**Vacuum wafer handling robot arm: product brief**

**Who needs it and why**
- Builders of 300 mm wafer tools need an arm inside the vacuum transfer chamber. It lifts a wafer, draws it back, swings it and sets it down in the next chamber.

**Volume and cost**
- 150 a year
- Build cost US$25,000 or less

**Motion and load**
- Payload 1 kg (hand and wafer); wafer centre 350 mm beyond the hand's mount
- Hand mount reaches 700 mm from the centre line and draws back 200 mm past it, always pointing along the reach line
- Drawn in, arm and wafer turn inside a 1,050 mm circle
- Swing 300° at 160°/s; reach 1 m/s at mid-stroke; lift 25 mm at 40 mm/s
- Friction holds the wafer: 3 m/s² at most
- Hand mount's height at full reach stays within 1.5 mm, pump-down included
- Height held when power fails
- 8 million lift strokes

**Room and mass**
- Hand face at most 190 mm above the chamber's sealing face
- Below that face: 550 mm deep, inside 360 mm diameter, without mating plugs
- 70 kg or less
- Stands unaided in store, arm drawn in and empty

**Environment**
- Above: vacuum of 10⁻³ Pa, clean. Below: room air.
- Drives and sensors are serviced without opening the vacuum side.

**Interfaces**
- Chamber floor, from below: 360 mm flange, 260 mm spigot, eight M10 on 336 mm, O-ring JIS B 2401 G285, 8 mm clocking pin
- Hand: 80 mm face, four M4 and two 3 mm pins on 66 mm, pins 135° apart
- Separate control cabinet with amplifiers: 200 V three-phase, 600 W of motors, 24 V; MIL-DTL-5015 connectors, shell sizes 22 and 24

Processes and suppliers are open.

**Design reasoning**

## What the vacuum and the reach ask

Three loads matter.

- **Air pressure.** Whatever flexible wall lets the spindle rise, the air pushes on it. At a mean diameter of 140 mm that is 0.0154 m² × 101 kPa = 1.56 kN upward, far more than the payload.
- **Overhang.** 1 kg at 1.15 m gives 11 N m. With the links I estimate 35 N m on the shoulder.
- **Acceleration.** 3 m/s² at 1.15 m is 2.6 rad/s². With about 3 kg m² at full reach (an estimate; the payload is 1.3 of it), swinging needs 8 N m.

## Folding into the circle

Two equal links reach 2L cos 5° if each stops 5° off the reach line. A reach of 700 mm needs L = 351 mm. The circle allows 525 mm less the elbow's 64 mm radius, so 461 mm. I take 400 mm: 797 mm out, 274 mm past the centre at 110° of fold, and a turning radius of 464 mm.

| Choice | Taken | Alternative | Why it loses |
|---|---|---|---|
| Reach | Two folding links | Single-stage slide | Its rail would stand 700 mm from the centre; 525 is allowed |
| Elbow drive | Steel bands from the shoulder | Motor at the elbow | Needs a sealed can, a heat path and a turning cable in vacuum |
| Shoulder drives | Catalogue servos, belts and reducers in air | Direct-drive motors through a thin wall | Special motors; the cost aim decides |
| Lift wall | Welded bellows | Sliding seal on the turning shaft | Wipes its film into the vacuum at each stroke |
| Lift screw | On the centre line | 100 mm to one side | 1.56 kN × 0.1 m = 156 N m on the guides |

## Keeping the hand on its line

Two coaxial shafts rise into the arm. The outer carries the upper arm, the inner a fixed pulley. Turned together they swing the arm; the outer alone extends it. Pulleys of 160 to 80 mm turn the elbow back twice as far, and 45 to 90 mm turn the wrist forward again. The hand then needs no motor of its own.

Each link has two steel bands, wound opposite ways. Jack screws tension them and trim the angle of the joint that they drive.

- **Upper arm, 15 × 0.12 mm.** 39 N m on an 80 mm radius changes each band by 244 N, so 280 N of tension keeps both taut. At the 98 N m peak one carries 1,225 N: 680 MPa plus 290 in bending, in strip that yields at 1,750.
- **Forearm, 7 × 0.1 mm.** It yields at (1,750 − 430) MPa × 0.7 mm² × 45 mm = 42 N m on the hand.

A pin under the shoulder pulley ends the reach, first on a rubber sleeve and 1° later on steel.

## Two shafts through one seal housing

The outer shaft runs in two 7012 bearings with centres 60 mm apart: 35 N m puts about 600 N on each. The inner runs in two 6005 inside it. The bands pull its pulley with 560 N, 69 mm above the upper bearing; over a 52 mm spacing that bearing sees 1.3 kN.

Magnetic-fluid seals lie above the bearings: a ring magnet between two toothed poles, with a 0.15 mm gap. Poles and inner shaft are magnetic 430. The outer shaft houses the inner seal, so it is non-magnetic 304 and wears a 430 sleeve for its own seal.

## Torque and force

| Axis | Needs | Has |
|---|---|---|
| Rotation | 8 N m | 39 N m rated, 98 peak |
| Shoulder | About 10 N m: 4 kg × 3 m/s² × 0.8 m | The same |
| Lift | 1.56 kN | 0.64 N m × 3 × 2π / 5 mm = 2.4 kN, taken as 2.0 after losses |

Both arm axes use a 200 W servo, a 2:1 belt and a hollow 50:1 strain wave reducer: 3,000 rpm / 100 = 30 rpm, or 180°/s. Twelve M4 screws at 4.5 kN hold each output: 12 × 4.5 kN × 0.1 × 51 mm = 275 N m. The weakest screwed joint between the reducers and the arm, at the outer shaft's foot, has six M5: 6 × 4.5 kN × 0.1 × 22 mm = 59 N m. Its dowel takes the rest of the 98 N m peak, at 90 MPa in shear.

Shafts and reducers have their own bearings, so rigid joints would make them fight. Each drive flange is therefore a 1 mm diaphragm, and the upper reducer hangs on a flex plate.

The lift has a 16 × 5 ball screw behind a 3:1 belt, and two size 15 rails. Its motor brake holds 1.27 × 3 × 2π / 5 mm = 4.8 kN. The base plate (30 mm) and nut deck (20 mm) carry the air load in bending; their thickness limits the spindle's lean on pump-down.

## Making 150 a year

Dies and castings would not repay their tooling, so pieces are cut from bar, plate and sheet. The mass limit settles the frame's metal: the base plate's plain disc weighs 5.4 kg in aluminium and 15.8 in steel, and the neck about 4 and 11.6. In steel these two alone would add 18 kg to an estimated 61.

| Pieces | Material | Process and its demands |
|---|---|---|
| Links, flange, neck, base and carriage plates, decks, motor plates, column, front post, bearing holder, shoulder hub, shoulder and wrist pulleys, hand seat | 6061-T6 | Turned and milled; links hollowed before their seats are finished |
| Drive flanges, output ring, pulley hub | 7075-T6 | Turned and milled; thin diaphragms |
| Seal housing, outer shaft, spacers, distance rings, retainers, clamp ring, screw collar, elbow and wrist posts, elbow and post pulleys | 304 | Turned; paired spacers ground to length |
| Inner shaft, poles, sleeve | 430 | Turned; sealing lands finished fine |
| Pillars, legs, stop pin | 303 | Turned from bar |
| Connector box, hatch, cover shells, brackets, sensor bar, flex plate, coupling spacer | 304 sheet | Laser cut; box folded, shells rolled |
| Lids, boss cover | 5052-H32 sheet | Laser cut, flat |
| Junction board | FR4 | Etched and assembled |

Aluminium in the vacuum stays bare, because anodising holds gas. Screws there are vented.

Bought: motors, reducers, belts, bands, screw, rails, bearings, bellows, magnets, fluid, sensors and connectors.

## Leads that follow the lift

No cable enters the arm. Nine leads pass three M32 glands in the base plate. Six follow the lift, rolling in loops between clips. Loop radii are 46, 42 and 30 mm for leads of 6, 5 and 3 mm, above 7.5 diameters each.

## Building and reaching it again

The spindle is built and leak-tested first. The drives hang under it, then come the lift, base, bellows, neck and flange, and then wiring, covers and legs. The arm is trimmed on a stand and goes on last, as a unit.

For service, the inner shaft's coupling has a split spacer. With its halves out, the shoulder belt passes under the shaft. The lift belt leaves downward through the base plate, with the carriage pinned against moving up or down: at the bottom of the stroke, with the rear cover off, two headed 10 mm pins of C45 steel, to be supplied with the robot, go through the rail column into the carriage plate. They must be in before the lift motor's plate is loosened, and stay until the belt is tight again, because with a slack belt the brake no longer holds the screw and the air would push the carriage up with 1.56 kN; a label beside the plate is to say so. Pins and label aren't in the model yet. Half of that force, 28 mm from the column, bends each pin with 22 N m: 220 MPa, in steel that yields at 340. If the lift motor has failed higher up, the holes don't line up: the chamber is then vented before the plate is loosened, and the carriage can sink as far as its lower stop.

## Check against the brief

- **Payload 1 kg:** the shafts and drives carry it: the upper 6005 sees 1.3 kN, or 2.9 at peak torque, against 6.5 static. The thin elbow and wrist bearings are to be tested: about 11 N m over 34 mm at the elbow, and 3.4 N m on the single wrist bearing.
- **Reach:** met, 797 mm out and 274 mm past the centre, against 700 and 200; the hand stays on its line.
- **Turning circle:** met, 928 mm of 1,050; the wafer's edge is 226 mm from the centre.
- **Swing:** met, 350° at 180°/s, against 300 and 160. Swing and reach share the shoulder motor's speed, so they cannot both run flat out.
- **Reach speed:** met, 0.8 m × sin 57.5° × 2.09 rad/s = 1.4 m/s, against 1.
- **Lift:** met, 30 mm against 25; 3,000 rpm / 3 × 5 mm / 60 s = 83 mm/s, held to 50, against 40.
- **3 m/s²:** torque is ample; the controller's limit is to be tested.
- **Height within 1.5 mm:** estimated 0.9 mm at worst; the sum of machining, droop and pump-down isn't shown and must be made before release; to be tested.
- **Power failure:** met, 4.8 kN against 1.56.
- **8 million strokes:** bellows specified for 10 million; to be tested. The screw's 48 million turns and the bands' fatigue are still to be worked out.
- **Room:** met. The hand face is 163.5 mm up at the upper stop, of 190; below, 484 mm deep with feet, of 550, and 310 mm across under the flange, of 360.
- **Mass:** estimated 61 kg; to be weighed.
- **Standing in store:** met by the sum; the tilt test is still to be done. The folded, empty arm shifts the weight by an estimated 30 mm, whichever way it swings, and the weight's centre is an estimated 370 mm up, so the usual 10° tilt test needs 370 mm × tan 10° = 65 mm from there to the line between two feet. Three feet, with that line 134 mm × cos 60° = 67 mm from the centre, would leave 37 mm and tip at 6°. Six put it at 134 mm × cos 30° = 116 mm: the 86 mm left tip at 13° and give 61 kg × 9.81 × 0.086 m = 51 N m, a push of 86 N at the arm, 0.6 m up. The legs in front of the signal connector and the box's hatch are unscrewed once the robot hangs in its chamber. The arm has no brakes, so an M5 × 45 screw, to be supplied with the robot but not in the model yet, locks it at 108° of fold: it goes through the upper arm's lid and the shoulder pulley into the arm's floor. It is only finger-tight, because the lid lies free, 1 mm above the pulley. Its head stands on the lid, in plain sight, and it comes out before the power goes on.
- **Vacuum and cleanliness:** to be tested. The links have open vents in their floors, the store screw's 5.5 mm hole in the upper arm's lid and narrow gaps at their turning joints, with no seal against particles.
- **Service below the flange:** met by the layout for the arm's motors, belts and sensors; the lift's belt and motor need the carriage pinned first, or the chamber vented if that motor has failed above the bottom of the stroke, and its way out past the front post is to be tested. A reducer is slower to change: the chamber must be vented, and the drives below it must come down first. Both ventings miss the brief and stay open: the spindle needs a lock that holds it against the air at any height, or the buyer must allow them, which he hasn't been asked.
- **Interfaces and supply:** met: 360 mm flange, 260 mm spigot, eight 11 mm holes on 336 mm, G285 groove, 8 mm pin hole; 80 mm hand face, four M4 and two 3 mm holes 135° apart on 66 mm; shells 22 and 24; three 200 W motors.
- **Cost:** not costed; quotes must be added up against US$25,000 before release. Catalogue drives, the motorless elbow and the absence of tooling serve it.

Still open: only the controller limits rotation; the buyer is to say whether the chamber needs a hard stop. If the hand is caught, the rotation's rated torque can put 39 N m on bands that yield at 42, and its peak more, so the amplifiers must trip on unexpected torque, which the cabinet's maker has yet to confirm. Tolerances may leave only 0.05 mm of the seals' gap: the shafts' give under load must be set against it, and the gap widened if need be.

design.py (build123d, millimetres) builds the pieces and their assembly, and ends with product, the parts list, where each made piece names the folder of its shop programs. Its other words: bodies: what moves as one, the first standing still; joins: how the copies of a body hold; joints: a tree, each at 0 in the pose drawn; stops: copies that meet at the end of a range; couples: gears, screws, belts and cables; springs: their two ends; cables: drawn only; order: each copy with the way it comes from, and how far; show: about six seconds of the product at work; bends: pressed aside as the other moves; carries: the load of its use; yearly: how many are made in a year; spec: the ratings, loads, sizes and flows of such a product; drives: what moves each axis; tools: tool points with their payload; unit: two parts of one bought reducer or screw; tolerances: datums, sizes and fits that matter, by piece. Part 1 of 5:

FILE: design.py
"""Vacuum SCARA robot for 300 mm wafers: lift, rotation and reach, on its service legs, without a hand."""
import math
from functools import cache
from types import SimpleNamespace

from build123d import *


# ---------------------------------------------------------------- standards and patterns
PITCH = {3: 0.5, 4: 0.7, 5: 0.8, 6: 1, 8: 1.25, 10: 1.5, 16: 2, 32: 1.5}  # ISO metric; M32 is fine
CORE = {3: 2.5, 4: 3.3, 5: 4.2, 6: 5, 8: 6.8, 10: 8.5, 32: 30.5}  # tap drills
CLEAR = {3: 3.4, 4: 4.5, 5: 5.5, 6: 6.6, 8: 8.5}
COUNTERBORE = {4: (8, 5), 5: (10, 5.5)}  # diameter and depth, for ISO 4762
COUNTERSINK = {3: 6.72, 4: 8.96}  # ISO 10642
EDGE = 0.5  # chamfer and lead-in
MOUTH_D, MOUTH_L = 1.5, 2  # a lead-in of 20 degrees, on the diameter and along it, where an O-ring or a seal's teeth pass
PILOT_PLAY = 0.03  # comes off a spigot
HUB_PLAY, FLANGE_PLAY = 0.12, 0.2  # and off those that place no bearing
CLAMP_GAP = 0.5  # left under a cap, so that it bears on the bearings however short their stack comes out
REAM_STOCK, REAM_RUN, DRILL_POINT = 0.2, 1, 0.3  # the point is a share of the drill's diameter
TIGHT = {d: d - (0.015 if d < 10 else 0.025) for d in (3, 4, 5, 10)}  # reamed holes that a dowel is pressed into
SLIP = {d: d + 0.02 for d in (3, 4, 5)}  # and those that go over it
DOWEL_SLOT = 1  # the travel of a dowel that only clocks
SEAT_PRESS = 0.012  # on bearing rings that turn: k5 to m5 shafts, N7 bores
RUBBER_GRIP = 0.97  # the bore of a foot or sleeve, for its rod
KEY_W, KEY_L, KEY_SEAT, KEYS_AT = 6, 18, 3.5, (0, 90)  # DIN 6885 B, its depth in the shaft, and the two at each end
KEYWAY_W = KEY_W - 0.02  # P9: the key is fitted to it without play


def ring(circle, count, start=0):
    """Points evenly spaced on a bolt circle."""
    return [polar(circle / 2, start + k * 360 / count) for k in range(count)]


def polar(radius, angle):
    return radius * math.cos(math.radians(angle)), radius * math.sin(math.radians(angle))


def grid(width, depth, x=0, y=0):
    """The corners of a rectangle about x, y."""
    return [(x + i * width / 2, y + j * depth / 2) for i, j in ((-1, -1), (1, -1), (1, 1), (-1, 1))]


def tube(bore, outside, length):
    return [(bore, 0), (outside, 0), (outside, length), (bore, length)]


# ---------------------------------------------------------------- pose and ranges
REACH_ANGLE, FOLD = -1, 7  # the reach line, and the upper arm's angle off it
FOLD_LEAST, FOLD_MOST, FOLD_HOME = 5, 110, 105
FOLD_MIDDLE = (FOLD_LEAST + FOLD_MOST) / 2
SWING = (-190, 160)
STROKE, OVERRUN = 30, 1  # the working stroke, and the way from each of its ends to the buffer

# ---------------------------------------------------------------- frame (profiles are lists of diameter, height)
BODY_D = 300
BASE_Z = 105
# The base plate and the nut deck take the air's pressure on the bellows; they are thick, so that the spindle stays upright when the chamber
# is pumped down. The plate is sunk to a floor for the lift's drive and over the glands, and from below for the frame's screws
BASE_T, BASE_FLOOR, BASE_SCREW_GRIP, BASE_COUNTERBORE_D, GLAND_RECESS_D, BASE_DOWEL_DEPTH, LEG_THREAD = 30, 15, 15, 11, 40, 10, 16
BASE_TOP, FLOOR_TOP = BASE_Z + BASE_T, BASE_Z + BASE_FLOOR
LEG_D, LEG_FLATS, LEG_FLAT_H, LEG_STUD, LEG_STUD_L = 20, 17, 21, 10, 14
LEGS = ring(268, 6)  # on three of them the robot would tip at 6 degrees
FOOT_SOLE = 8
FOOT = [(0, 0), (24, 0), (32, 11), (26, 38), (RUBBER_GRIP * LEG_D, 38), (RUBBER_GRIP * LEG_D, FOOT_SOLE), (0, FOOT_SOLE)]
LEG_L = BASE_Z - FOOT_SOLE
GLAND_THREAD, GLAND_H, GLAND_BORE, GLAND_CIRCLE = 32, 28, 25, 12  # the motors' plugs pass its bore
POWER_LEAD, ENCODER_LEAD, SENSOR_LEAD, LEAD_BEND = 6, 5, 3, 3.5  # the radius of bends that lie still is in diameters
CABLE_HOLES, GLAND_LEADS = [(-80, -50), (80, -50), (80, 50)], [(ENCODER_LEAD,) * 2 + (POWER_LEAD,) * 2, (POWER_LEAD, ENCODER_LEAD), (SENSOR_LEAD,) * 3]

NECK_Z, NECK_H, NECK_D, NECK_BORE = 371, 93, 270, 250
RIM_T, RING_D, RING_T = 14, 310, 17
LIP_BORE = 208
NECK = [(LIP_BORE, 0), (BODY_D, 0), (BODY_D, RIM_T), (NECK_D, RIM_T), (NECK_D, NECK_H - RING_T), (RING_D, NECK_H - RING_T),
        (RING_D, NECK_H), (NECK_BORE, NECK_H), (NECK_BORE, RIM_T), (LIP_BORE, RIM_T)]
RING_CIRCLE, RING_ANGLES, RING_THREAD = 294, [22.5 + 45 * k for k in range(8)], 9.5
RING_SCREWS = [polar(RING_CIRCLE / 2, a) for a in RING_ANGLES]
RING_DOWEL, RIM_NOTCH_W = [(0, RING_CIRCLE / 2)], 10  # a straight driver reaches the ring's screws through notches in the rim

FLANGE_Z, FLANGE_D, FLANGE_T = NECK_Z + NECK_H, 360, 20
BOSS_D, BOSS_TOP = 260, 52
WELL_D, WELL_FLOOR, WEB_BORE, WEB_UNDER, HOLLOW_D, HOLLOW_TOP = 150, 47, 126, 35, 238, 8
BELLOWS_TOP_D, BELLOWS_ROOM = 164, 170
FLANGE = [(HOLLOW_D, -3), (NECK_BORE - FLANGE_PLAY, -3), (NECK_BORE - FLANGE_PLAY, 0), (FLANGE_D, 0), (FLANGE_D, FLANGE_T), (BOSS_D, FLANGE_T),
          (BOSS_D, BOSS_TOP), (WELL_D, BOSS_TOP), (WELL_D, WELL_FLOOR), (WEB_BORE, WELL_FLOOR), (WEB_BORE, WEB_UNDER),
          (BELLOWS_TOP_D, WEB_UNDER), (BELLOWS_TOP_D, WEB_UNDER - 2), (BELLOWS_ROOM, WEB_UNDER - 2), (BELLOWS_ROOM, HOLLOW_TOP), (HOLLOW_D, HOLLOW_TOP)]
CHAMBER_HOLE_D, CHAMBER_CIRCLE, CHAMBER_HOLES_AT = 11, 336, -11  # for the chamber's M10 bolts
CHAMBER_HOLES = ring(CHAMBER_CIRCLE, 8, CHAMBER_HOLES_AT)
CHAMBER_DOWEL, CHAMBER_DOWEL_D, CHAMBER_DOWEL_DEPTH = [polar(CHAMBER_CIRCLE / 2, CHAMBER_HOLES_AT + 112.5)], 8, 10  # H7, for the chamber's clocking pin
CHAMBER_SEAL, CHAMBER_CORD, SEAL_GROOVE_W, SEAL_GROOVE_DEPTH = 284, 5.7, 7.5, 4.3  # JIS B 2401 G285
BOSS_SCREWS, BOSS_THREAD = ring(247, 6, 21), 10.5
BOSS_COVER_D, BOSS_COVER_T = 259, 3.04
BOSS_COVER_BORE = 122

COVER_T, COVER_H = 0.91, 280
COVER_FRONT = -79  # the way the front shell faces
FRONT_SPAN, REAR_SPAN = 161.6, 197.6
FRONT_SCREW, REAR_SCREW, COVER_SCREW_EDGE, COVER_THREAD = 75, 94, 7, 8.5  # degrees from each shell's middle; from its edge
COVER_WASHER = (4.3, 9, 0.8)
SLOT_L, SLOT_W, SLOT_STEP, SLOT_ROWS = 35, 8, 20, (60, 84, 208, 232, 256)
FRONT_SLOTS = 6
REAR_SLOTS = 8
COVER_SCREW_ANGLES = [COVER_FRONT - FRONT_SCREW, COVER_FRONT + FRONT_SCREW, COVER_FRONT + 180 - REAR_SCREW, COVER_FRONT + 180 + REAR_SCREW]

FRAME_H = NECK_Z - BASE_TOP
COLUMN_W, COLUMN_T, COLUMN_BACK = 130, 20, 124
COLUMN_SCREWS = [(x, COLUMN_BACK - COLUMN_T / 2) for x in (-30, 0, 30)]
COLUMN_DOWELS = [(x, COLUMN_BACK - COLUMN_T / 2) for x in (-15, 15)]
COLUMN_THREAD, COLUMN_DOWEL_DEPTH = 13, 8
POST_FRONT, POST_T, POST_W, POST_WAIST, POST_END, POST_BLEND = -146, 16, 44, 26, 16, 8
POST_HEAD_T = 38
POST_FOOT_SCREWS, POST_THREAD = [(x, POST_FRONT + POST_T / 2) for x in (-16, 16)], 12
POST_HEAD_SCREWS = [(x, POST_FRONT + POST_HEAD_T - 8) for x in (-12, 12)]

BOX_L, BOX_H, BOX_X, BOX_WALL_H = 222, 88, 5, 83
BOX_W, BOX_T, BOX_BEND, BOX_CORNER_GAP = 160, 1.21, 1.5, 0.3
BOX_TAB_L, BOX_TAB_W, BOX_THREAD = 190, 16, 8.5
BOX_Z = BASE_Z - BOX_H
BOX_SCREWS = grid(174, 178)
PANEL_Z = 48
# The right rear leg stands in front of the signal socket: it is unscrewed before the plug goes on, when the robot hangs by its flange.
POWER_SOCKET = dict(x=-20, shell=32, flange=41.3, holes=31.75)  # MIL-DTL-5015 size 22
SIGNAL_SOCKET = dict(x=55, shell=35, flange=44.5, holes=34.9)  # MIL-DTL-5015 size 24
EARTH_AT = (-56, PANEL_Z)
HATCH, HATCH_OPENING, HATCH_CORNER, HATCH_SCREWS, HATCH_Z = (132, 78), (120, 56), 5, grid(60, 67), 44  # in the left end, for the cell and the board's plugs
CLINCH_HOLE, SOCKET_FLANGE_T = 4.2, 3
BOARD_L, BOARD_W, BOARD_T, BOARD_CORNER, BOARD_HOLE, BOARD_STAND = 120, 76, 1.6, 3, 3.2, 10
BOARD_AT, BOARD_SCREWS = (-40, -18), grid(110, 66) + [(22, 29), (-17, -29)]
CELL_AT, CELL_HOLE, CELL_HOLES = (-26, -5), 2.64, [(-23.25, 6), (23.25, -6)]  # an AA holder's rivets
BOARD_PLUGS = {"signal": (0, 28), "shoulder encoder": (-34, -29), "lift encoder": (0, -29), "rotation encoder": (34, -29),
               "shoulder home": (46, 18), "rotation home": (46, 5), "lift home": (46, -8)}

# ---------------------------------------------------------------- spindle: two shafts, their bearings and seals
MAIN_BEARING, MAIN_SPACING = (60, 95, 18), 42  # 7012
SHAFT_BEARING, SHAFT_SPACING = (25, 47, 12), 40  # 6005
MAIN_LAND, SHAFT_LAND = 70, 30  # what the seals run on
MAIN_SHOULDER, SHAFT_SHOULDER = 86, 41  # bores that the outer rings stop against
POLE_T, MAGNET_T, DISTANCE_T, FLUID_GAP = 7, 5, 4, 0.15
POLE_GROOVES, POLE_GROOVE_W, POLE_GROOVE_DEPTH, POLE_TOOTH_PITCH = 4, 0.8, 1, 1.4
POLE_CORD, POLE_SEAL_W, POLE_SEAL_DEPTH = 2, 2.65, 1.55
RETAINER_SPIGOT, RETAINER_T = 2, 4
SEAL_STACK = DISTANCE_T + 2 * POLE_T + MAGNET_T

HOUSING_Z, HOUSING_D, HOUSING_FLANGE_D, HOUSING_FLANGE_T, HOUSING_SEAT = 391, 114, 190, 15, 17
HOUSING_RECESS_D, HOUSING_RECESS = 100, 11  # room for the locknut's socket
HOUSING_H = HOUSING_SEAT + 2 * MAIN_BEARING[2] + MAIN_SPACING + SEAL_STACK + RETAINER_SPIGOT
BELLOWS_BORE, BELLOWS_D, BELLOWS_FOLDS, BELLOWS_FOOT_T, BELLOWS_TOP_T = 125, 155, 38, 8, 12  # each fold works through 0.8 mm
BELLOWS_FOOT_SCREWS, BELLOWS_TOP_SCREWS = ring(176, 8, 22.5), ring(136, 8)
BELLOWS_SEAL, BELLOWS_CORD, BELLOWS_GROOVE_W, BELLOWS_GROOVE_DEPTH = 146, 3, 4, 2.3
BELLOWS_Z, BELLOWS_END = HOUSING_Z + HOUSING_FLANGE_T, FLANGE_Z + WEB_UNDER
HOUSING = [(HOUSING_RECESS_D, 0), (HOUSING_FLANGE_D, 0), (HOUSING_FLANGE_D, HOUSING_FLANGE_T), (BELLOWS_BORE - 0.05, HOUSING_FLANGE_T),
           (BELLOWS_BORE - 0.05, HOUSING_FLANGE_T + 2), (HOUSING_D, HOUSING_FLANGE_T + 2), (HOUSING_D, HOUSING_H), (MAIN_BEARING[1] + MOUTH_D, HOUSING_H),
           (MAIN_BEARING[1], HOUSING_H - MOUTH_L), (MAIN_BEARING[1], HOUSING_SEAT), (MAIN_SHOULDER, HOUSING_SEAT), (MAIN_SHOULDER, HOUSING_RECESS),
           (HOUSING_RECESS_D, HOUSING_RECESS)]
MAIN_RETAINER_SCREWS, SHAFT_RETAINER_SCREWS, RETAINER_THREAD = ring(103.5, 6), ring(56, 4), 7.5
MAIN_LOW = HOUSING_Z + HOUSING_SEAT
MAIN_HIGH = MAIN_LOW + MAIN_BEARING[2] + MAIN_SPACING
MAIN_SEAL_Z = MAIN_HIGH + MAIN_BEARING[2]

OUTER_Z, OUTER_H, OUTER_END_D, OUTER_BORE, OUTER_FLANGE_D, OUTER_FLANGE_T, OUTER_PILOT, PILOT_H = 388, 142, 56, 30, 96, 10, 66, 3
OUTER_FACE = OUTER_H - PILOT_H
SHAFT_SEAL_Z = OUTER_Z + OUTER_H - RETAINER_SPIGOT - SEAL_STACK
SHAFT_HIGH = SHAFT_SEAL_Z - SHAFT_BEARING[2]
SHAFT_LOW = SHAFT_HIGH - SHAFT_SPACING - SHAFT_BEARING[2]
OUTER_THREAD = (60, 2, 4, 22)  # for a size 12 bearing nut: diameter, pitch, from, to
MAIN_SEAT = MAIN_BEARING[0] + SEAT_PRESS
# The outer shaft houses the inner seal's poles, so it is not magnetic; a magnetic sleeve on it closes the outer seal's circuit.
SLEEVE_BORE, SLEEVE_L = MAIN_BEARING[0] + 0.03, OUTER_Z + OUTER_FACE - OUTER_FLANGE_T - MAIN_SEAL_Z
SEAL_SLEEVE = [(SLEEVE_BORE, 0), (MAIN_LAND - MOUTH_D, 0), (MAIN_LAND, MOUTH_L), (MAIN_LAND, SLEEVE_L), (SLEEVE_BORE + MOUTH_D, SLEEVE_L), (SLEEVE_BORE, SLEEVE_L - MOUTH_L)]
SLEEVE_SEAL, SLEEVE_SEAL_ROOT, SLEEVE_SEAL_Z = 56, 57.1, 121
SLEEVE_GROOVE = (SLEEVE_SEAL_Z - POLE_SEAL_W / 2, SLEEVE_SEAL_Z + POLE_SEAL_W / 2)
OUTER_SHAFT = [(OUTER_BORE, 0), (OUTER_END_D - PILOT_PLAY, 0), (OUTER_END_D - PILOT_PLAY, OUTER_THREAD[2]), (MAIN_BEARING[0], OUTER_THREAD[2]),
               (MAIN_BEARING[0], OUTER_THREAD[3]), (MAIN_SEAT, OUTER_THREAD[3]), (MAIN_SEAT, SLEEVE_GROOVE[0]), (SLEEVE_SEAL_ROOT, SLEEVE_GROOVE[0]),
               (SLEEVE_SEAL_ROOT, SLEEVE_GROOVE[1]), (MAIN_SEAT, SLEEVE_GROOVE[1]), (MAIN_SEAT, OUTER_FACE - OUTER_FLANGE_T),
               (OUTER_FLANGE_D, OUTER_FACE - OUTER_FLANGE_T), (OUTER_FLANGE_D, OUTER_FACE), (OUTER_PILOT - PILOT_PLAY, OUTER_FACE),
               (OUTER_PILOT - PILOT_PLAY, OUTER_H), (SHAFT_BEARING[1] + MOUTH_D, OUTER_H), (SHAFT_BEARING[1], OUTER_H - MOUTH_L),
               (SHAFT_BEARING[1], SHAFT_LOW - OUTER_Z), (SHAFT_SHOULDER, SHAFT_LOW - OUTER_Z), (SHAFT_SHOULDER, SHAFT_LOW - OUTER_Z - 16),
               (OUTER_BORE, SHAFT_LOW - OUTER_Z - 16)]
OUTER_END_SCREWS, OUTER_END_DOWEL, OUTER_END_THREAD = ring(44, 6), [polar(22, 30)], 8.5
HUB_SCREWS, HUB_DOWEL = ring(84, 6), [polar(42, 30)]
DOWEL_DEPTH = 7

INNER_Z, INNER_H, INNER_END_D, INNER_END_L, INNER_END_THREAD = 284, 278, 22, 24, 17
INNER_THREAD = (25, 1.5, 147, 158)  # for a size 05 bearing nut
KEY_FLOOR = INNER_END_D / 2 - KEY_SEAT
INNER_SHAFT = [(0, 0), (INNER_END_D - PILOT_PLAY, 0), (INNER_END_D - PILOT_PLAY, INNER_THREAD[2]), (SHAFT_BEARING[0], INNER_THREAD[2]),
               (SHAFT_BEARING[0], INNER_THREAD[3]), (SHAFT_BEARING[0] + SEAT_PRESS, INNER_THREAD[3]),
               (SHAFT_BEARING[0] + SEAT_PRESS, SHAFT_SEAL_Z - INNER_Z), (SHAFT_LAND, SHAFT_SEAL_Z - INNER_Z), (SHAFT_LAND, INNER_H - INNER_END_L),
               (INNER_END_D - PILOT_PLAY, INNER_H - INNER_END_L), (INNER_END_D - PILOT_PLAY, INNER_H), (0, INNER_H)]

# Each pair of spacers is ground to one length, which sets the bearings' preload.
MAIN_INNER_SPACER = tube(MAIN_BEARING[0] + 0.1, MAIN_LAND, MAIN_SPACING)
RIB_W, RIB_PLAY = 6, 1  # a rib in the outer spacer keeps the inner one in line until the shaft has entered it
MAIN_RIB = ((MAIN_SPACING + RIB_W) / 2, (MAIN_SPACING - RIB_W) / 2)
MAIN_OUTER_SPACER = tube(MAIN_SHOULDER, MAIN_BEARING[1] - 0.1, MAIN_SPACING) + [
    (MAIN_SHOULDER, MAIN_RIB[0]), (MAIN_LAND + RIB_PLAY, MAIN_RIB[0]), (MAIN_LAND + RIB_PLAY, MAIN_RIB[1]), (MAIN_SHOULDER, MAIN_RIB[1])]
MAIN_DISTANCE_RING = tube(MAIN_SHOULDER, MAIN_BEARING[1] - 0.1, DISTANCE_T)
SHAFT_INNER_SPACER = tube(SHAFT_BEARING[0] + 0.1, SHAFT_LAND, SHAFT_SPACING)
SHAFT_OUTER_SPACER = tube(SHAFT_SHOULDER, SHAFT_BEARING[1] - 0.1, SHAFT_SPACING)
SHAFT_DISTANCE_RING = tube(SHAFT_SHOULDER, SHAFT_BEARING[1] - 0.1, DISTANCE_T)


def pole_profile(land, seat):
    """A pole of a magnetic-fluid seal: teeth toward the shaft, at which the field holds rings of fluid, and an O-ring groove outside."""
    bore, outside, root = land + 2 * FLUID_GAP, seat - 0.05, seat - 2 * POLE_SEAL_DEPTH
    low, high = (POLE_T - POLE_SEAL_W) / 2, (POLE_T + POLE_SEAL_W) / 2
    profile = [(bore, 0), (outside, 0), (outside, low), (root, low), (root, high), (outside, high), (outside, POLE_T), (bore, POLE_T)]
    for k in range(POLE_GROOVES):
        z, deep = POLE_T / 2 + ((POLE_GROOVES - 1) / 2 - k) * POLE_TOOTH_PITCH, bore + 2 * POLE_GROOVE_DEPTH
        profile += [(bore, z + POLE_GROOVE_W / 2), (deep, z + POLE_GROOVE_W / 2), (deep, z - POLE_GROOVE_W / 2), (bore, z - POLE_GROOVE_W / 2)]
    return profile


def fluid_profile(land):
    """The fluid that a pole's field holds between its teeth and the shaft; it stands a little way into the grooves."""
    film, profile = land + 2 * FLUID_GAP, tube(land, land + 2 * FLUID_GAP, POLE_T)
    for k in range(POLE_GROOVES):
        z, deep = POLE_T / 2 + (k - (POLE_GROOVES - 1) / 2) * POLE_TOOTH_PITCH, film + POLE_GROOVE_DEPTH
        profile[-2:-2] = [(film, z - POLE_GROOVE_W / 2), (deep, z - POLE_GROOVE_W / 2), (deep, z + POLE_GROOVE_W / 2), (film, z + POLE_GROOVE_W / 2)]
    return profile


def retainer_profile(land, seat, outside):
    return [(land + 4, -RETAINER_SPIGOT), (seat - 0.1, -RETAINER_SPIGOT), (seat - 0.1, CLAMP_GAP), (outside, CLAMP_GAP), (outside, RETAINER_T), (land + 4, RETAINER_T)]


MAIN_POLE, SHAFT_POLE = pole_profile(MAIN_LAND, MAIN_BEARING[1]), pole_profile(SHAFT_LAND, SHAFT_BEARING[1])
MAIN_RETAINER = retainer_profile(MAIN_LAND, MAIN_BEARING[1], HOUSING_D + 2)
SHAFT_RETAINER = retainer_profile(SHAFT_LAND, SHAFT_BEARING[1], OUTER_PILOT - 0.5)

# ---------------------------------------------------------------- carriage and drives
REDUCER_RATIO, REDUCER_D, REDUCER_FLANGE_T, REDUCER_H, REDUCER_CASE_D = 50, 110, 26, 40, 85  # hollow strain wave unit, size 25
REDUCER_PILOT, REDUCER_CASE_PILOT, REDUCER_INPUT_D, REDUCER_BORE = 88, 64, 38, 29
# Class 12.9 screws at 4.5 kN each: with a friction of 0.1 either ring of them holds 275 N m, against the 143 that a motor can give.
REDUCER_OUT_CIRCLE = 102
REDUCER_OUT_SCREWS, REDUCER_CASE_SCREWS = ring(REDUCER_OUT_CIRCLE, 12), ring(77, 16, 11.25)
# Shafts and reducers have bearings of their own, so each drive flange is a diaphragm: stiff in turning, soft in tilt and along the axis.
# The long inner shaft bends enough for the rest; the short outer one does not, so its reducer hangs on a second flexure, the flex plate.
DRIVE_RIM_T, DIAPHRAGM_T, FLEX_T, FLEX_HUB_R, FLEX_TIP_R, FLEX_BLEND, FLEX_HOLE = 10, 1, 1.21, 46, 9, 15, 11
CLAMP_RING_D, CLAMP_RING_T = 86, 8  # under the flex plate: it spreads the screws' force, and gives them length to stretch
CLAMP_RING = tube(REDUCER_CASE_PILOT + FLANGE_PLAY, CLAMP_RING_D, CLAMP_RING_T)
DIAPHRAGM_Z = DRIVE_RIM_T - DIAPHRAGM_T
OUTER_HUB_D, OUTER_FLOOR = 62, 14
DRIVE_WEB = OUTER_FLOOR - DIAPHRAGM_Z
# Both home marks stand in their sensors with the arm drawn in. If the turn counts are lost, the outer shaft alone first draws the hand
# back along its line to the padded stop; only then does the arm swing.
VANE_D, VANE_T, VANE_NOTCH, VANE_NOTCH_R, INNER_MARK = 126, 2, 8, 61, 35
OUTER_MARK = INNER_MARK + FOLD_HOME
OUTER_DRIVE_FLANGE = [(REDUCER_PILOT, 0), (VANE_D, 0), (VANE_D, VANE_T), (REDUCER_D, VANE_T), (REDUCER_D, DRIVE_RIM_T), (OUTER_HUB_D, DRIVE_RIM_T),
                      (OUTER_HUB_D, OUTER_FLOOR + PILOT_H), (OUTER_END_D, OUTER_FLOOR + PILOT_H), (OUTER_END_D, OUTER_FLOOR), (OUTER_BORE, OUTER_FLOOR),
                      (OUTER_BORE, DIAPHRAGM_Z), (REDUCER_PILOT, DIAPHRAGM_Z)]
# The inner shaft has a spacer coupling: with its screws and dowels out, the spacer's halves come out sideways, and the shoulder's belt, 3.8 thick,
# passes under the shaft. Its ten screws hold 230 N m. The hub finds its height on the keys, and is locked there by a set screw on each.
SPACER_T, SPACER_BORE, SPACER_GAP, SPACER_NOTCH, COUPLING_RIM_T, INNER_HUB_D = 4.76, 80, 1, 5.5, 6, 46
COUPLING_AT, COUPLING_PLACES, COUPLING_DOWEL_CIRCLE, COUPLING_DOWEL_L, KEY_SCREW_Z, KEY_SCREW_L = 15, 12, 99, 16, 12, 10
COUPLING_DOWELS = ring(COUPLING_DOWEL_CIRCLE, 2, COUPLING_AT)
COUPLING_SCREWS = [p for k, p in enumerate(ring(REDUCER_OUT_CIRCLE, COUPLING_PLACES, COUPLING_AT)) if k % (COUPLING_PLACES // 2)]
RING_VANE_Z = DRIVE_RIM_T - VANE_T
OUTPUT_RING = [(REDUCER_PILOT, 0), (REDUCER_D, 0), (REDUCER_D, RING_VANE_Z), (VANE_D, RING_VANE_Z), (VANE_D, DRIVE_RIM_T), (REDUCER_PILOT, DRIVE_RIM_T)]
INNER_DRIVE_FLANGE = [(INNER_END_D, 0), (REDUCER_D, 0), (REDUCER_D, COUPLING_RIM_T), (INNER_HUB_D, COUPLING_RIM_T), (INNER_HUB_D, KEY_L), (INNER_END_D, KEY_L)]
UPPER_REDUCER_Z, LOWER_REDUCER_Z = OUTER_Z - OUTER_FLOOR, INNER_Z - SPACER_T - DRIVE_RIM_T
DECK_T, DECK_W, DECK_CORNER = 10, 140, 7.5
NOTCH_W, NOTCH_DEPTH, BAY_W, BAY_FROM, EAR_W, EAR_TO = 96, 10, 64, 60, 100, 128
SHIM_T, SPINDLE_DECK_BORE = 1, 90  # the shims hold the flex plate clear of the spindle deck
FLEX_Z = UPPER_REDUCER_Z - REDUCER_H - FLEX_T
UPPER_DECK_Z, LOWER_DECK_Z = FLEX_Z - SHIM_T - DECK_T, LOWER_REDUCER_Z - REDUCER_H - DECK_T
NUT_DECK_Z, NUT_DECK_T, NUT_RECESS_D = 169, 20, 50  # the nut's flange is sunk in it, to the other decks' thickness
DECK_EDGE_SCREWS, DECK_EDGE_THREAD, DECK_DOWELS = (-20, 20), 10, (-45, 45)
# Each pillar's spigot passes a reamed hole in its deck and enters the pillar above, or the seal housing; shoulder screws do so for the nut deck.
# So the decks' rear edges, which the carriage plate lies on, are in line with the spindle to about 0.06 in 153: 0.4 mm at the wafer.
PILLARS, PILLAR_AF, PILLAR_THREAD = grid(120, 120), 14.287, 21.5
PILLAR_PILOT, PILLAR_SOCKET, HOUSING_SOCKET, PILLAR_SCREW_L, PILLAR_SCREW_THREAD = 10, 7, 4, 25, 13
UPPER_PILLAR = (HOUSING_Z - FLEX_Z - FLEX_T, HOUSING_SOCKET - EDGE, 11)  # body, spigot, stud
MIDDLE_PILLAR = (UPPER_DECK_Z - LOWER_DECK_Z - DECK_T, 16, 14)
LOWER_PILLAR = (LOWER_DECK_Z - NUT_DECK_Z - NUT_DECK_T, 14, 14)


def stud_profile(body_d, length, size, stud):
    """A rod that ends in a threaded stud, with a relief at its root."""
    relief, root = 2 * PITCH[size], size - 1.5 * PITCH[size]
    return [(0, 0), (body_d, 0), (body_d, length), (root, length), (root, length + relief), (size, length + relief), (size, length + stud), (0, length + stud)]


LEG = stud_profile(LEG_D, LEG_L, LEG_STUD, LEG_STUD_L)

MOTOR_W, MOTOR_PILOT, MOTOR_SCREWS, MOTOR_SHAFT, MOTOR_SHAFT_L, MOTOR_FLANGE_T = 60, 50, ring(70, 4, 45), 14, 30, 5  # 60 mm servo face
MOTOR_L, BRAKE_MOTOR_L, ENCODER_L = 96.5, 136, 30
MOTOR_SOCKET_Y, PLUG_IN, PLUG_L = 40, 6, 18
MOTOR_PLATE_L, MOTOR_PLATE_W, MOTOR_PLATE_T, MOTOR_PLATE_SCREWS, TENSION_TRAVEL = 66, 100, 8, grid(44, 82), 6
STANDOFF_L, LEAD_STANDOFF_L = 30, 20
# Each lead that follows the lift rolls in a loop between two clips that grip it; the fixed clip is level with the moving one at half stroke.
CLIP_WALL, CLIP_W, CLIP_REACH, CLIP_GRIP, CLIP_THREAD, LOOP_LEG = 1.2, 9, 8, 0.2, 7, 10
MOTOR_LEADS, SENSOR_LEADS = (POWER_LEAD, ENCODER_LEAD), (SENSOR_LEAD, SENSOR_LEAD)
BRACKET, BRACKET_AT, BRACKET_T, BRACKET_CORNER = (30, 37), (-3, 12.5), 3.04, 3  # it brings a motor's clip toward its plugs
BRACKET_SCREWS, BRACKET_CLIP = [(-12, 0), (-2, 0)], [(-2, 25)]
POST_CLIP_IN, COLUMN_CLIP_IN, EAR_CLIP_X = 4, 6, 100
BELT_PITCH, BELT_W, BELT_BACK, PITCH_LINE = 5, 9, 1.7, 0.57  # HTD 5M
MOTOR_TEETH, REDUCER_TEETH, LIFT_TEETH, REDUCER_BELT_L, LIFT_BELT_L = 20, 40, 60, 350, 400
PULLEY_L, PULLEY_HUB_L, PULLEY_GAP, DECK_GAP = 20, 8, 9, 1  # the gaps: to a motor's face, and to a deck
PULLEY_MID = (PULLEY_L + PULLEY_HUB_L) / 2  # from the hub's face to the middle of the belt


def centre_distance(teeth, belt):
    large, small = (n * BELT_PITCH / (2 * math.pi) for n in (teeth, MOTOR_TEETH))
    runs = belt - math.pi * (large + small)
    return round((runs + math.sqrt(runs ** 2 - 8 * (large - small) ** 2)) / 4, 1)


REDUCER_CENTRES, LIFT_CENTRES = centre_distance(REDUCER_TEETH, REDUCER_BELT_L), centre_distance(LIFT_TEETH, LIFT_BELT_L)
EAR_SCREWS = [(REDUCER_CENTRES + x, y) for x, y in MOTOR_PLATE_SCREWS]
LIFT_STANDOFFS = [(y, -LIFT_CENTRES - x) for x, y in MOTOR_PLATE_SCREWS]
POCKET_R, POCKET_CORNER = 57, 7.5  # of the base plate's pocket: the belt passes between its wall and the screw's pulley
BASE_POCKET = [(0, 0, POCKET_R)] + [(x, y, POCKET_CORNER) for x, y in LIFT_STANDOFFS[1:3]]

SCREW_D, SCREW_LEAD, SCREW_THREAD_L, SCREW_END_L = 16, 5, 82, 72
# The screw's bearing has no pilot: it floats under its holder, and is tightened where the nut holds it at the bottom of the stroke.
SCREW_BEARING, SCREW_BEARING_GAP, SCREW_BEARING_HOLE, SCREW_BEARING_SCREWS = (12, 55, 25), (25, 33.5), 6.8, ring(42, 3, 90)  # ZKLF 1255
SCREW_BEARING_Z, SCREW_HOLE, SCREW_NUT_H = BASE_Z - SCREW_BEARING[2], 30, 8
# With the locknut and the holder off, the lift's belt goes down through the base plate and over the screw's end; the screw stays in its nut.
HOLDER_HOLE, HOLDER_D, HOLDER_T, HOLDER_RECESS, HOLDER_SCREWS = 70, 100, 6, 58, ring(86, 4, 45)
HOLDER = [(HOLDER_RECESS, -HOLDER_T), (HOLDER_D, -HOLDER_T), (HOLDER_D, 0), (HOLDER_HOLE - FLANGE_PLAY, 0), (HOLDER_HOLE - FLANGE_PLAY, BASE_FLOOR),
          (SCREW_HOLE, BASE_FLOOR), (SCREW_HOLE, 0), (HOLDER_RECESS, 0)]
LIFT_PULLEY_Z = FLOOR_TOP + 1
SCREW_COLLAR = tube(SCREW_BEARING[0] + 0.1, 17, LIFT_PULLEY_Z - BASE_Z)
NUT_D, NUT_L, NUT_FLANGE_D, NUT_FLANGE_T, NUT_FLATS = 28, 42, 48, 10, 40  # DIN 69051 form B, 16 x 5
NUT_SCREWS = [polar(19, a) for a in (45, 90, 135, 225, 270, 315)]

RAIL_W, RAIL_H, RAIL_L, RAIL_Z, RAIL_X, RAIL_PITCH, RAIL_SEAT, RAIL_SEAT_W = 15, 12.5, 200, 165, (-48, 48), 60, 2, 15.2  # size 15 profile rail
RAIL_THREAD, BLOCK_THREAD = 7, 6
RAIL_HOLES = [10 + k * RAIL_PITCH for k in range(4)]
BLOCK_W, BLOCK_L, BLOCK_TOP, BLOCK_UNDER, BLOCK_HOLES, BLOCK_Z = 34, 57, 24, 4.5, grid(26, 26), (200, 300)
PLATE_W, PLATE_T, PLATE_H = 136, 12, 166
PLATE_BACK = DECK_W / 2 + PLATE_T
PLATE_DECK_SCREWS = [(x, z + DECK_T / 2 - NUT_DECK_Z) for z in (NUT_DECK_Z, LOWER_DECK_Z, UPPER_DECK_Z) for x in DECK_EDGE_SCREWS]
PLATE_BLOCK_SCREWS = [(x + u, z + v - NUT_DECK_Z) for x in RAIL_X for z in BLOCK_Z for u, v in BLOCK_HOLES]
COLUMN_RAIL_SCREWS = [(x, RAIL_Z + z - BASE_TOP) for x in RAIL_X for z in RAIL_HOLES]
# What squares the spindle to the flange: the left rail lies against its seat's outer wall, its blocks against two pins in the carriage plate,
# and the plate is dowelled to the spindle deck.
RAIL_SEATS_X = (RAIL_X[0] + (RAIL_SEAT_W - RAIL_W) / 2, RAIL_X[1])
BLOCK_PIN_D, BLOCK_PIN_L = 4, 16
PLATE_BLOCK_PINS = [(RAIL_X[0] + (BLOCK_W + BLOCK_PIN_D) / 2, z - NUT_DECK_Z) for z in BLOCK_Z]
PLATE_DECK_DOWELS = [(x, UPPER_DECK_Z + DECK_T / 2 - NUT_DECK_Z) for x in DECK_DOWELS]
ACCESS_D, COLUMN_ACCESS = 10.5, [(x, z + NUT_DECK_Z + STROKE - BASE_TOP) for x, z in PLATE_DECK_SCREWS[:4]]  # to the two lower decks' screws, at full lift
# At the bottom of the stroke two 10 mm pins go through the upper two of these holes into the carriage plate, and hold it while the lift's belt is slack
PLATE_LOCKS = [(x, z + STROKE) for x, z in PLATE_DECK_SCREWS[2:4]]

# The lift's stop is bolted through the column by its collar. Its buffer gives 1 mm, and then the steel behind it takes the load.
STOP_Z, STOP_D, STOP_NOSE_D, STOP_SLEEVE, STOP_SLEEVE_L, STOP_SLOT_W = 234, 24, 16, 26, 6, 27
STOP_COLLAR_D, STOP_COLLAR_T, STOP_PILOT, STOP_THREAD, STOP_STUD_L = 44, 8, 20, 16, 23
STOP_FACE = COLUMN_BACK - COLUMN_T - DECK_W / 2 - 0.5
STOP_L = STOP_FACE + COLUMN_T - 2
STOP_PIN = [(0, 0), (STOP_NOSE_D, 0), (STOP_NOSE_D, STOP_SLEEVE_L), (STOP_D, STOP_SLEEVE_L), (STOP_D, STOP_FACE - STOP_COLLAR_T),
            (STOP_COLLAR_D, STOP_FACE - STOP_COLLAR_T), (STOP_COLLAR_D, STOP_FACE), (STOP_PILOT - PILOT_PLAY, STOP_FACE),
            *stud_profile(STOP_PILOT - PILOT_PLAY, STOP_L, STOP_THREAD, STOP_STUD_L)[2:]]
STOP_SLOT_L = STROKE + 2 * OVERRUN + STOP_SLEEVE
STOP_SLOT_AT = (0, STOP_Z - STROKE / 2 - NUT_DECK_Z)
SENSOR_WINDOW, SENSOR_WINDOW_R, SENSOR_SCREWS, SENSOR_EAR_T = (18, 11), 3.5, 12, 3
LIFT_SENSOR_Z, FLAG_D, FLAG_L, FLAG_OUT = 177, 3, 24, 16
# Both shafts' sensors sit on a bar in the spindle deck's right notch. It comes out with them past the rotation motor when two screws are undone.
BAR_Y, BAR_Z, BAR_W, BAR_T, BAR_END, BAR_THREAD = 33, UPPER_DECK_Z + DECK_T / 2, 22, 3.04, 15, 8.5
BAR_SCREWS, BAR_NOTCH, BAR_NOTCH_H, BAR_NOTCH_R = [(-5, 0), (5, 0)], 14.5, 6, 1  # the notch passes the flex plate's arm
BAR_SENSORS = [(2, z + VANE_T / 2 - BAR_Z) for z in (UPPER_REDUCER_Z, LOWER_REDUCER_Z + RING_VANE_Z)]
BAR_SENSOR_SCREWS = [(x, y + side * SENSOR_SCREWS) for x, y in BAR_SENSORS for side in (-1, 1)]
COLUMN_SENSOR_SCREWS, SENSOR_THREAD = [(side * SENSOR_SCREWS, LIFT_SENSOR_Z - BASE_TOP) for side in (-1, 1)], 6.5

# ---------------------------------------------------------------- arm
LINK = 400
ARM_Z, ARM_H, ARM_LID_T, SHOULDER_R, ELBOW_R, KINK_X, KINK_R = 539, 46, 1.9, 92, 64, 200, 20
ARM_WALL, ARM_FLOOR, ARM_BORE, ARM_RIB = 8, 9, 72, (200, 335, 8)  # rib: from, to, width
ARM_PLAN = [(0, 0, SHOULDER_R), (KINK_X, KINK_R - SHOULDER_R, KINK_R), (LINK, 0, ELBOW_R), (KINK_X, SHOULDER_R - KINK_R, KINK_R)]
ARM_LINE_Z, ARM_LINE_W, ARM_LINE_DEPTH, ARM_LINE_SAW, VENT_D, VENT_Z = 23, 0.5, 0.3, 25, 2, 21
ARM_LINE = (SHOULDER_R - ARM_LINE_DEPTH + ARM_LINE_SAW / 2, 90, 270)  # the fine line round the shoulder: its saw's radius of travel, from, to
FORE_Z, FORE_H, FORE_LID_T, FORE_ELBOW_R, WRIST_R = 590, 20.5, 1.52, 52, 55
FORE_WALL, FORE_FLOOR, FORE_BORE, FORE_RIB = 7, 4.5, 58, (230, 330, 7)
FORE_PLAN = [(0, 0, FORE_ELBOW_R), (LINK, 0, WRIST_R)]
LID_THREAD, LID_WINDOW = 7.5, 82
LID_SEAM, LID_SEAM_GAP = 328, 0.4  # the upper arm's lid lifts off with the forearm in place

LINK_VENT_D, ARM_VENTS, FORE_VENTS = 4, grid(64, 90, 130), [(92.5, 17), (137.5, 17), (152.5, -17), (197.5, -17)]  # the links are pumped out through their floors

HUB_D, HUB_RIM_T = 164, 9
HUB_Z, HUB_FOOT_D, HUB_BORE, HUB_SEAT_L = OUTER_Z + OUTER_FACE, 100, 67, 5
HUB_H = ARM_Z - HUB_Z
HUB = [(OUTER_PILOT, 0), (HUB_FOOT_D, 0), (HUB_FOOT_D, HUB_H - HUB_RIM_T), (HUB_D, HUB_H - HUB_RIM_T), (HUB_D, HUB_H), (ARM_BORE - HUB_PLAY, HUB_H),
       (ARM_BORE - HUB_PLAY, HUB_H + PILOT_H), (HUB_BORE, HUB_H + PILOT_H), (HUB_BORE, HUB_SEAT_L), (OUTER_PILOT, HUB_SEAT_L)]
# The arm comes off as a unit, with its bands set. At the service fold its six screws lie under holes in the shoulder pulley; three of them
# then go through the pulley into the floor and hold it against the bands, before the pulley is unscrewed from its hub
ARM_CIRCLE, ARM_SCREWS_AT, SERVICE_FOLD = 108, 30, 67
ARM_SCREWS, ARM_DOWEL, TRANSIT_THREADS = ring(ARM_CIRCLE, 6, ARM_SCREWS_AT), [(70, 0)], ring(ARM_CIRCLE, 6)
DRIVER_HOLES, TRANSIT_HOLES, TRANSIT_SEAT = ring(ARM_CIRCLE, 6, ARM_SCREWS_AT - SERVICE_FOLD), ring(ARM_CIRCLE, 3, -SERVICE_FOLD), 4
# In store an M5 x 45 screw goes through the lid and one of the pulley's transit holes into the floor, and keeps the arm folded
STORE_FOLD = 108
STORE_LOCK = [polar(ARM_CIRCLE / 2, STORE_FOLD - SERVICE_FOLD)]

# In each link two unperforated steel bands lie one above the other, wound opposite ways round pulleys of 2 to 1. One end is clamped to the small
# pulley, behind 69 degrees of wrap or more. The other has a welded tab, behind 178 degrees or more, which a jack screw draws along a notch in the
# large pulley. At half reach both screws' heads look into the open link: they tension the bands, and one against the other trims its angle
NOSE_AT, NOSE_TURN, NOSE_RUN = 270, 45, 2  # angles are from the line of centres, in the middle of the reach
TAB_FROM, TAB_SPAN, TAB_SCREWS_AT, TAB_FLAT = -90, 40, (-100, -120), 0.3


def band_drive(large, tab_l, take_up, ear_t, corner, **sizes):
    """Pulleys are given at the middle of the band. The band turns into the notch over a nose as round as the small pulley."""
    nose = large / 4
    across, along = polar(nose, -NOSE_TURN)
    tab_at = along + NOSE_RUN + corner
    ear_at = tab_at + tab_l + take_up + corner
    return SimpleNamespace(large=large, small=large / 2, nose=nose, nose_centre=(across, along), run=across + nose, tab_at=tab_at, tab_l=tab_l,
                           ear_at=ear_at, ear_t=ear_t, corner=corner, **sizes)


# 280 N a band: both stay taut at the rated 39 N m. Stress with bending: 510 MPa at work and 970 at the peak of 98 N m, in strip that yields at 1750;
# the weld, good for 760, then sees 370.
ARM_BANDS = band_drive(160, w=15, t=0.12, step=15.5, screw=5, hole=5.3, tab_t=3, tab_thread=8.5, tab_l=24, take_up=5, ear_t=10, corner=3.5)
# 80 N a band: 575 MPa at work. The strip yields at 42 N m on the hand, before its weld or its clamp. The rotation's rated torque puts 39 N m there at
# most, its peak 27 at full reach; the amplifiers trip when the torque departs from the move's by the rated value.
FORE_BANDS = band_drive(90, w=7, t=0.1, step=7.3, screw=3, hole=3.2, tab_t=2.5, tab_thread=6.5, tab_l=12, take_up=3, ear_t=5, corner=2.5)
ARM_BELT_Z, FORE_BELT_Z = 568, 602.5  # between the two bands
SHOULDER_D, ELBOW_D, POST_D, WRIST_D = ARM_BANDS.large - ARM_BANDS.t, ARM_BANDS.small - ARM_BANDS.t, FORE_BANDS.small - FORE_BANDS.t, FORE_BANDS.large - FORE_BANDS.t

# The pulley's hub is keyed to the inner shaft, and stays on it when the arm comes off
PULLEY_HUB_Z, PULLEY_HUB_D, PULLEY_HUB_H, PULLEY_PILOT = INNER_Z + INNER_H - KEY_L, 60, 22, 34
PULLEY_HUB_TOP = PULLEY_HUB_H + PILOT_H
PULLEY_HUB = [(INNER_END_D, 0), (PULLEY_HUB_D, 0), (PULLEY_HUB_D, PULLEY_HUB_H), (PULLEY_PILOT - PILOT_PLAY, PULLEY_HUB_H), (PULLEY_PILOT - PILOT_PLAY, PULLEY_HUB_TOP),
              (CLEAR[8], PULLEY_HUB_TOP), (CLEAR[8], KEY_L), (INNER_END_D, KEY_L)]
PULLEY_CIRCLE, PULLEY_DOWEL_AT, PULLEY_THREAD = 47, 30, 11
PULLEY_SCREWS, PULLEY_DOWEL = ring(PULLEY_CIRCLE, 6), ring(PULLEY_CIRCLE, 1, PULLEY_DOWEL_AT)
SHOULDER_PULLEY_Z, SHOULDER_PULLEY_H, SHOULDER_WEB, SHOULDER_RECESS_D, SHOULDER_SOCKET_D = 549, 35, 24, 86, 62
SHOULDER_SOCKET = PULLEY_HUB_Z + PULLEY_HUB_H - SHOULDER_PULLEY_Z
SHOULDER_PULLEY = [(SHOULDER_SOCKET_D, 0), (SHOULDER_D, 0), (SHOULDER_D, SHOULDER_PULLEY_H), (SHOULDER_RECESS_D, SHOULDER_PULLEY_H), (SHOULDER_RECESS_D, SHOULDER_WEB),
                   (PULLEY_PILOT, SHOULDER_WEB), (PULLEY_PILOT, SHOULDER_SOCKET), (SHOULDER_SOCKET_D, SHOULDER_SOCKET)]
# The reach's stop: the sleeve meets its groove's end, and when it has given 1 degree the bare pin meets the end of the slot below
ARM_STOP_R, ARM_STOP_AT, ARM_STOP_D, ARM_STOP_L, ARM_STOP_SLEEVE, ARM_STOP_SLEEVE_L = 70, 180 - FOLD_MIDDLE, 10, 30, 18, 4.5
ARM_STOP_PLAY, ARM_STOP_DEPTH, ARM_STOP_GIVE = 0.5, 4, 1  # the give is in degrees

ARM_STOP_ARC = (ARM_STOP_AT + FOLD_LEAST, ARM_STOP_AT + FOLD_MOST)

THIN_BEARING, THIN_INNER, THIN_OUTER = (40, 52, 7), 44, 48.5  # 6808 section, and the shoulders for its rings
THIN_SEAT = THIN_BEARING[1] - SEAT_PRESS
POST_Z, POST_COLLAR_T, POST_PILOT, POST_SOCKET = ARM_Z + ARM_FLOOR, 4, 16, 4
ELBOW_Z, ELBOW_TOP = POST_Z + POST_COLLAR_T, FORE_Z + PILOT_H
ELBOW_H, ELBOW_POST_H = ELBOW_TOP - ELBOW_Z, ELBOW_TOP - CLAMP_GAP - POST_Z
ELBOW_POST = [(0, -PILOT_H), (POST_PILOT - PILOT_PLAY, -PILOT_H), (POST_PILOT - PILOT_PLAY, 0), (THIN_INNER, 0), (THIN_INNER, POST_COLLAR_T),
              (THIN_BEARING[0], POST_COLLAR_T), (THIN_BEARING[0], ELBOW_POST_H), (POST_PILOT, ELBOW_POST_H),
              (POST_PILOT, ELBOW_POST_H - POST_SOCKET), (0, ELBOW_POST_H - POST_SOCKET)]
ELBOW_SCREWS, ELBOW_THREAD = ring(30, 6), 10
ELBOW_DOWEL, ELBOW_DOWEL_DEPTH = [polar(16, 30)], 4
POST_TOP_SCREWS, POST_TOP_DOWEL, POST_TOP_THREAD = ring(28, 3, 115), [polar(14, 295)], 9
ELBOW_SPACER_L = ELBOW_H - 2 * THIN_BEARING[2]  # ground to suit the pulley, for the preload; a collar keeps it in line until the post has entered it
ELBOW_COLLAR_D, ELBOW_COLLAR = THIN_OUTER - 0.5, ((ELBOW_SPACER_L - RIB_W) / 2, (ELBOW_SPACER_L + RIB_W) / 2)
ELBOW_SPACER = [(THIN_BEARING[0] + 0.1, 0), (THIN_INNER, 0), (THIN_INNER, ELBOW_COLLAR[0]), (ELBOW_COLLAR_D, ELBOW_COLLAR[0]), (ELBOW_COLLAR_D, ELBOW_COLLAR[1]),
                (THIN_INNER, ELBOW_COLLAR[1]), (THIN_INNER, ELBOW_SPACER_L), (THIN_BEARING[0] + 0.1, ELBOW_SPACER_L)]
ELBOW_FACE, FORE_THREAD, FORE_DOWEL_DEPTH = FORE_Z - ELBOW_Z, 7, 6
ELBOW_PULLEY = [(THIN_SEAT, 0), (ELBOW_D, 0), (ELBOW_D, ELBOW_FACE), (FORE_BORE - PILOT_PLAY, ELBOW_FACE),
                (FORE_BORE - PILOT_PLAY, ELBOW_H), (THIN_SEAT, ELBOW_H), (THIN_SEAT, ELBOW_H - THIN_BEARING[2]),
                (THIN_OUTER, ELBOW_H - THIN_BEARING[2]), (THIN_OUTER, THIN_BEARING[2]), (THIN_SEAT, THIN_BEARING[2])]
FORE_SCREWS, FORE_DOWEL = ring(70, 6, 30), [(35, 0)]
POST_PULLEY_H, POST_VENT = 17, 6
POST_PULLEY = [(POST_VENT, -PILOT_H), (POST_PILOT - PILOT_PLAY, -PILOT_H), (POST_PILOT - PILOT_PLAY, 0), (POST_D, 0),
               (POST_D, POST_PULLEY_H), (POST_VENT, POST_PULLEY_H)]

WRIST_LAND, WRIST_CAP_T, WRIST_LIP, WRIST_TOP = 7, 3, 2, 13
WRIST_SCREWS = ring(24, 4)
WRIST_POST_H = THIN_BEARING[2] + WRIST_CAP_T
WRIST_POST = [(0, CLAMP_GAP), (THIN_BEARING[0], CLAMP_GAP), (THIN_BEARING[0], THIN_BEARING[2]), (THIN_INNER, THIN_BEARING[2]), (THIN_INNER, WRIST_POST_H), (0, WRIST_POST_H)]
WRIST_PULLEY = [(THIN_OUTER, -WRIST_LIP), (WRIST_D, -WRIST_LIP), (WRIST_D, WRIST_TOP), (THIN_SEAT, WRIST_TOP), (THIN_SEAT, 0), (THIN_OUTER, 0)]
SEAT_D, SEAT_TOP = 80, 19.5
SEAT_UNDER, SEAT_CEILING = WRIST_TOP + CLAMP_GAP, WRIST_POST_H + 1
HAND_SEAT = [(0, SEAT_CEILING), (THIN_OUTER, SEAT_CEILING), (THIN_OUTER, THIN_BEARING[2]), (THIN_SEAT - HUB_PLAY, THIN_BEARING[2]),
             (THIN_SEAT - HUB_PLAY, SEAT_UNDER), (SEAT_D, SEAT_UNDER), (SEAT_D, SEAT_TOP), (0, SEAT_TOP)]
SEAT_DOWEL_AT = 157.5
SEAT_SCREWS, SEAT_DOWEL = ring(62, 4), [polar(33, SEAT_DOWEL_AT)]
HAND_SCREWS, HAND_DOWELS = ring(66, 4, 45), [polar(33, 22.5), polar(33, 247.5)]  # the hand's face: four M4, and two 3 H7 that take it one way only


def tangent_angles(circles):
    """For a band that runs anticlockwise round circles (x, y, r): the way its outside faces as it leaves each."""
    return [math.degrees(math.atan2(v - y, u - x) - math.acos((r - s) / math.hypot(u - x, v - y)))
            for (x, y, r), (u, v, s) in zip(circles, circles[1:] + circles[:1])]


def on_circle(circle, angle):
    x, y = polar(circle[2], angle)
    return circle[0] + x, circle[1] + y


def grown(circles, by):
    return [(x, y, r + by) for x, y, r in circles]


def lid_screws(plan, wall, rib, stations, angles):
    """Along the middle of the wall, round both ends, and on the rib."""
    middle = grown(plan, -wall / 2)
    side = [(on_circle(a, way), on_circle(b, way)) for a, b, way in zip(middle, middle[1:], tangent_angles(middle))]
    half = [(x, next(a[1] + (b[1] - a[1]) * (x - a[0]) / (b[0] - a[0]) for a, b in side if a[0] <= x <= b[0])) for x in stations]
    half += [on_circle(middle[0], 180 + angles), on_circle(middle[len(middle) // 2], -angles)]
    return half + [(x, -y) for x, y in half] + [(rib[0] + 15, 0), (rib[1] - 15, 0)]


ARM_LID_SCREWS = lid_screws(ARM_PLAN, ARM_WALL, ARM_RIB, (90, 190, 310, 345), 45)
FORE_LID_SCREWS = lid_screws(FORE_PLAN, FORE_WALL, FORE_RIB, (75, 200, 325), 45)

# ---------------------------------------------------------------- features
FROM_TOP = (Align.CENTER, Align.CENTER, Align.MAX)
STANDING = (Align.CENTER, Align.CENTER, Align.MIN)
FLIP = Rot(180, 0, 0)  # about x


def level(z, angle=0):
    return Location((0, 0, z), (0, 0, angle))


def down(points, z):
    """Places of holes and screws that enter a face from above."""
    return [Location((x, y, z)) for x, y in points]


def up(points, z):
    return [Location((x, y, z), (180, 0, 0)) for x, y in points]


def radial(diameter, angles, z):
    return [Rot(0, 0, a) * Location((diameter / 2, 0, z), (0, 90, 0)) for a in angles]


def endwise(points, y, way=1):
    """The same on a face that looks along +y or -y; points are x, z."""
    return [Location((x, y, z), (-90 * way, 0, 0)) for x, z in points]


def sideways(points, x, way=1):
    """And on one that looks along +x or -x; points are y, z. A place's own x points down."""
    return [Location(Plane((x, y, z), (0, 0, -1), (way, 0, 0))) for y, z in points]


def moved(points, x=0, y=0):
    return [(u + x, v + y) for u, v in points]


def chamfered(profile):
    """A turned profile as radius, height, with its square outside corners broken wherever both faces are long enough."""
    points, out = [(d / 2, z) for d, z in profile], []
    for a, b, c in zip(points[-1:] + points, points, points[1:] + points[:1]):
        before, after = math.dist(a, b), math.dist(b, c)
        convex = (b[0] - a[0]) * (c[1] - b[1]) - (b[1] - a[1]) * (c[0] - b[0]) > 0
        square = (a[0] == b[0] or a[1] == b[1]) and (b[0] == c[0] or b[1] == c[1])
        if convex and square and b[0] > 0 and min(before, after) > 3.2 * EDGE:
            out += [tuple(q + (p - q) * EDGE / length for p, q in zip(end, b)) for end, length in ((a, before), (c, after))]
        else:
            out.append(b)
    return out


def section(profile, broken=True):
    """The half section of a round piece, to be revolved."""
    with BuildSketch(Plane.XZ) as half:
        Polygon(*(chamfered(profile) if broken else [(d / 2, z) for d, z in profile]), align=None)
    return half.sketch
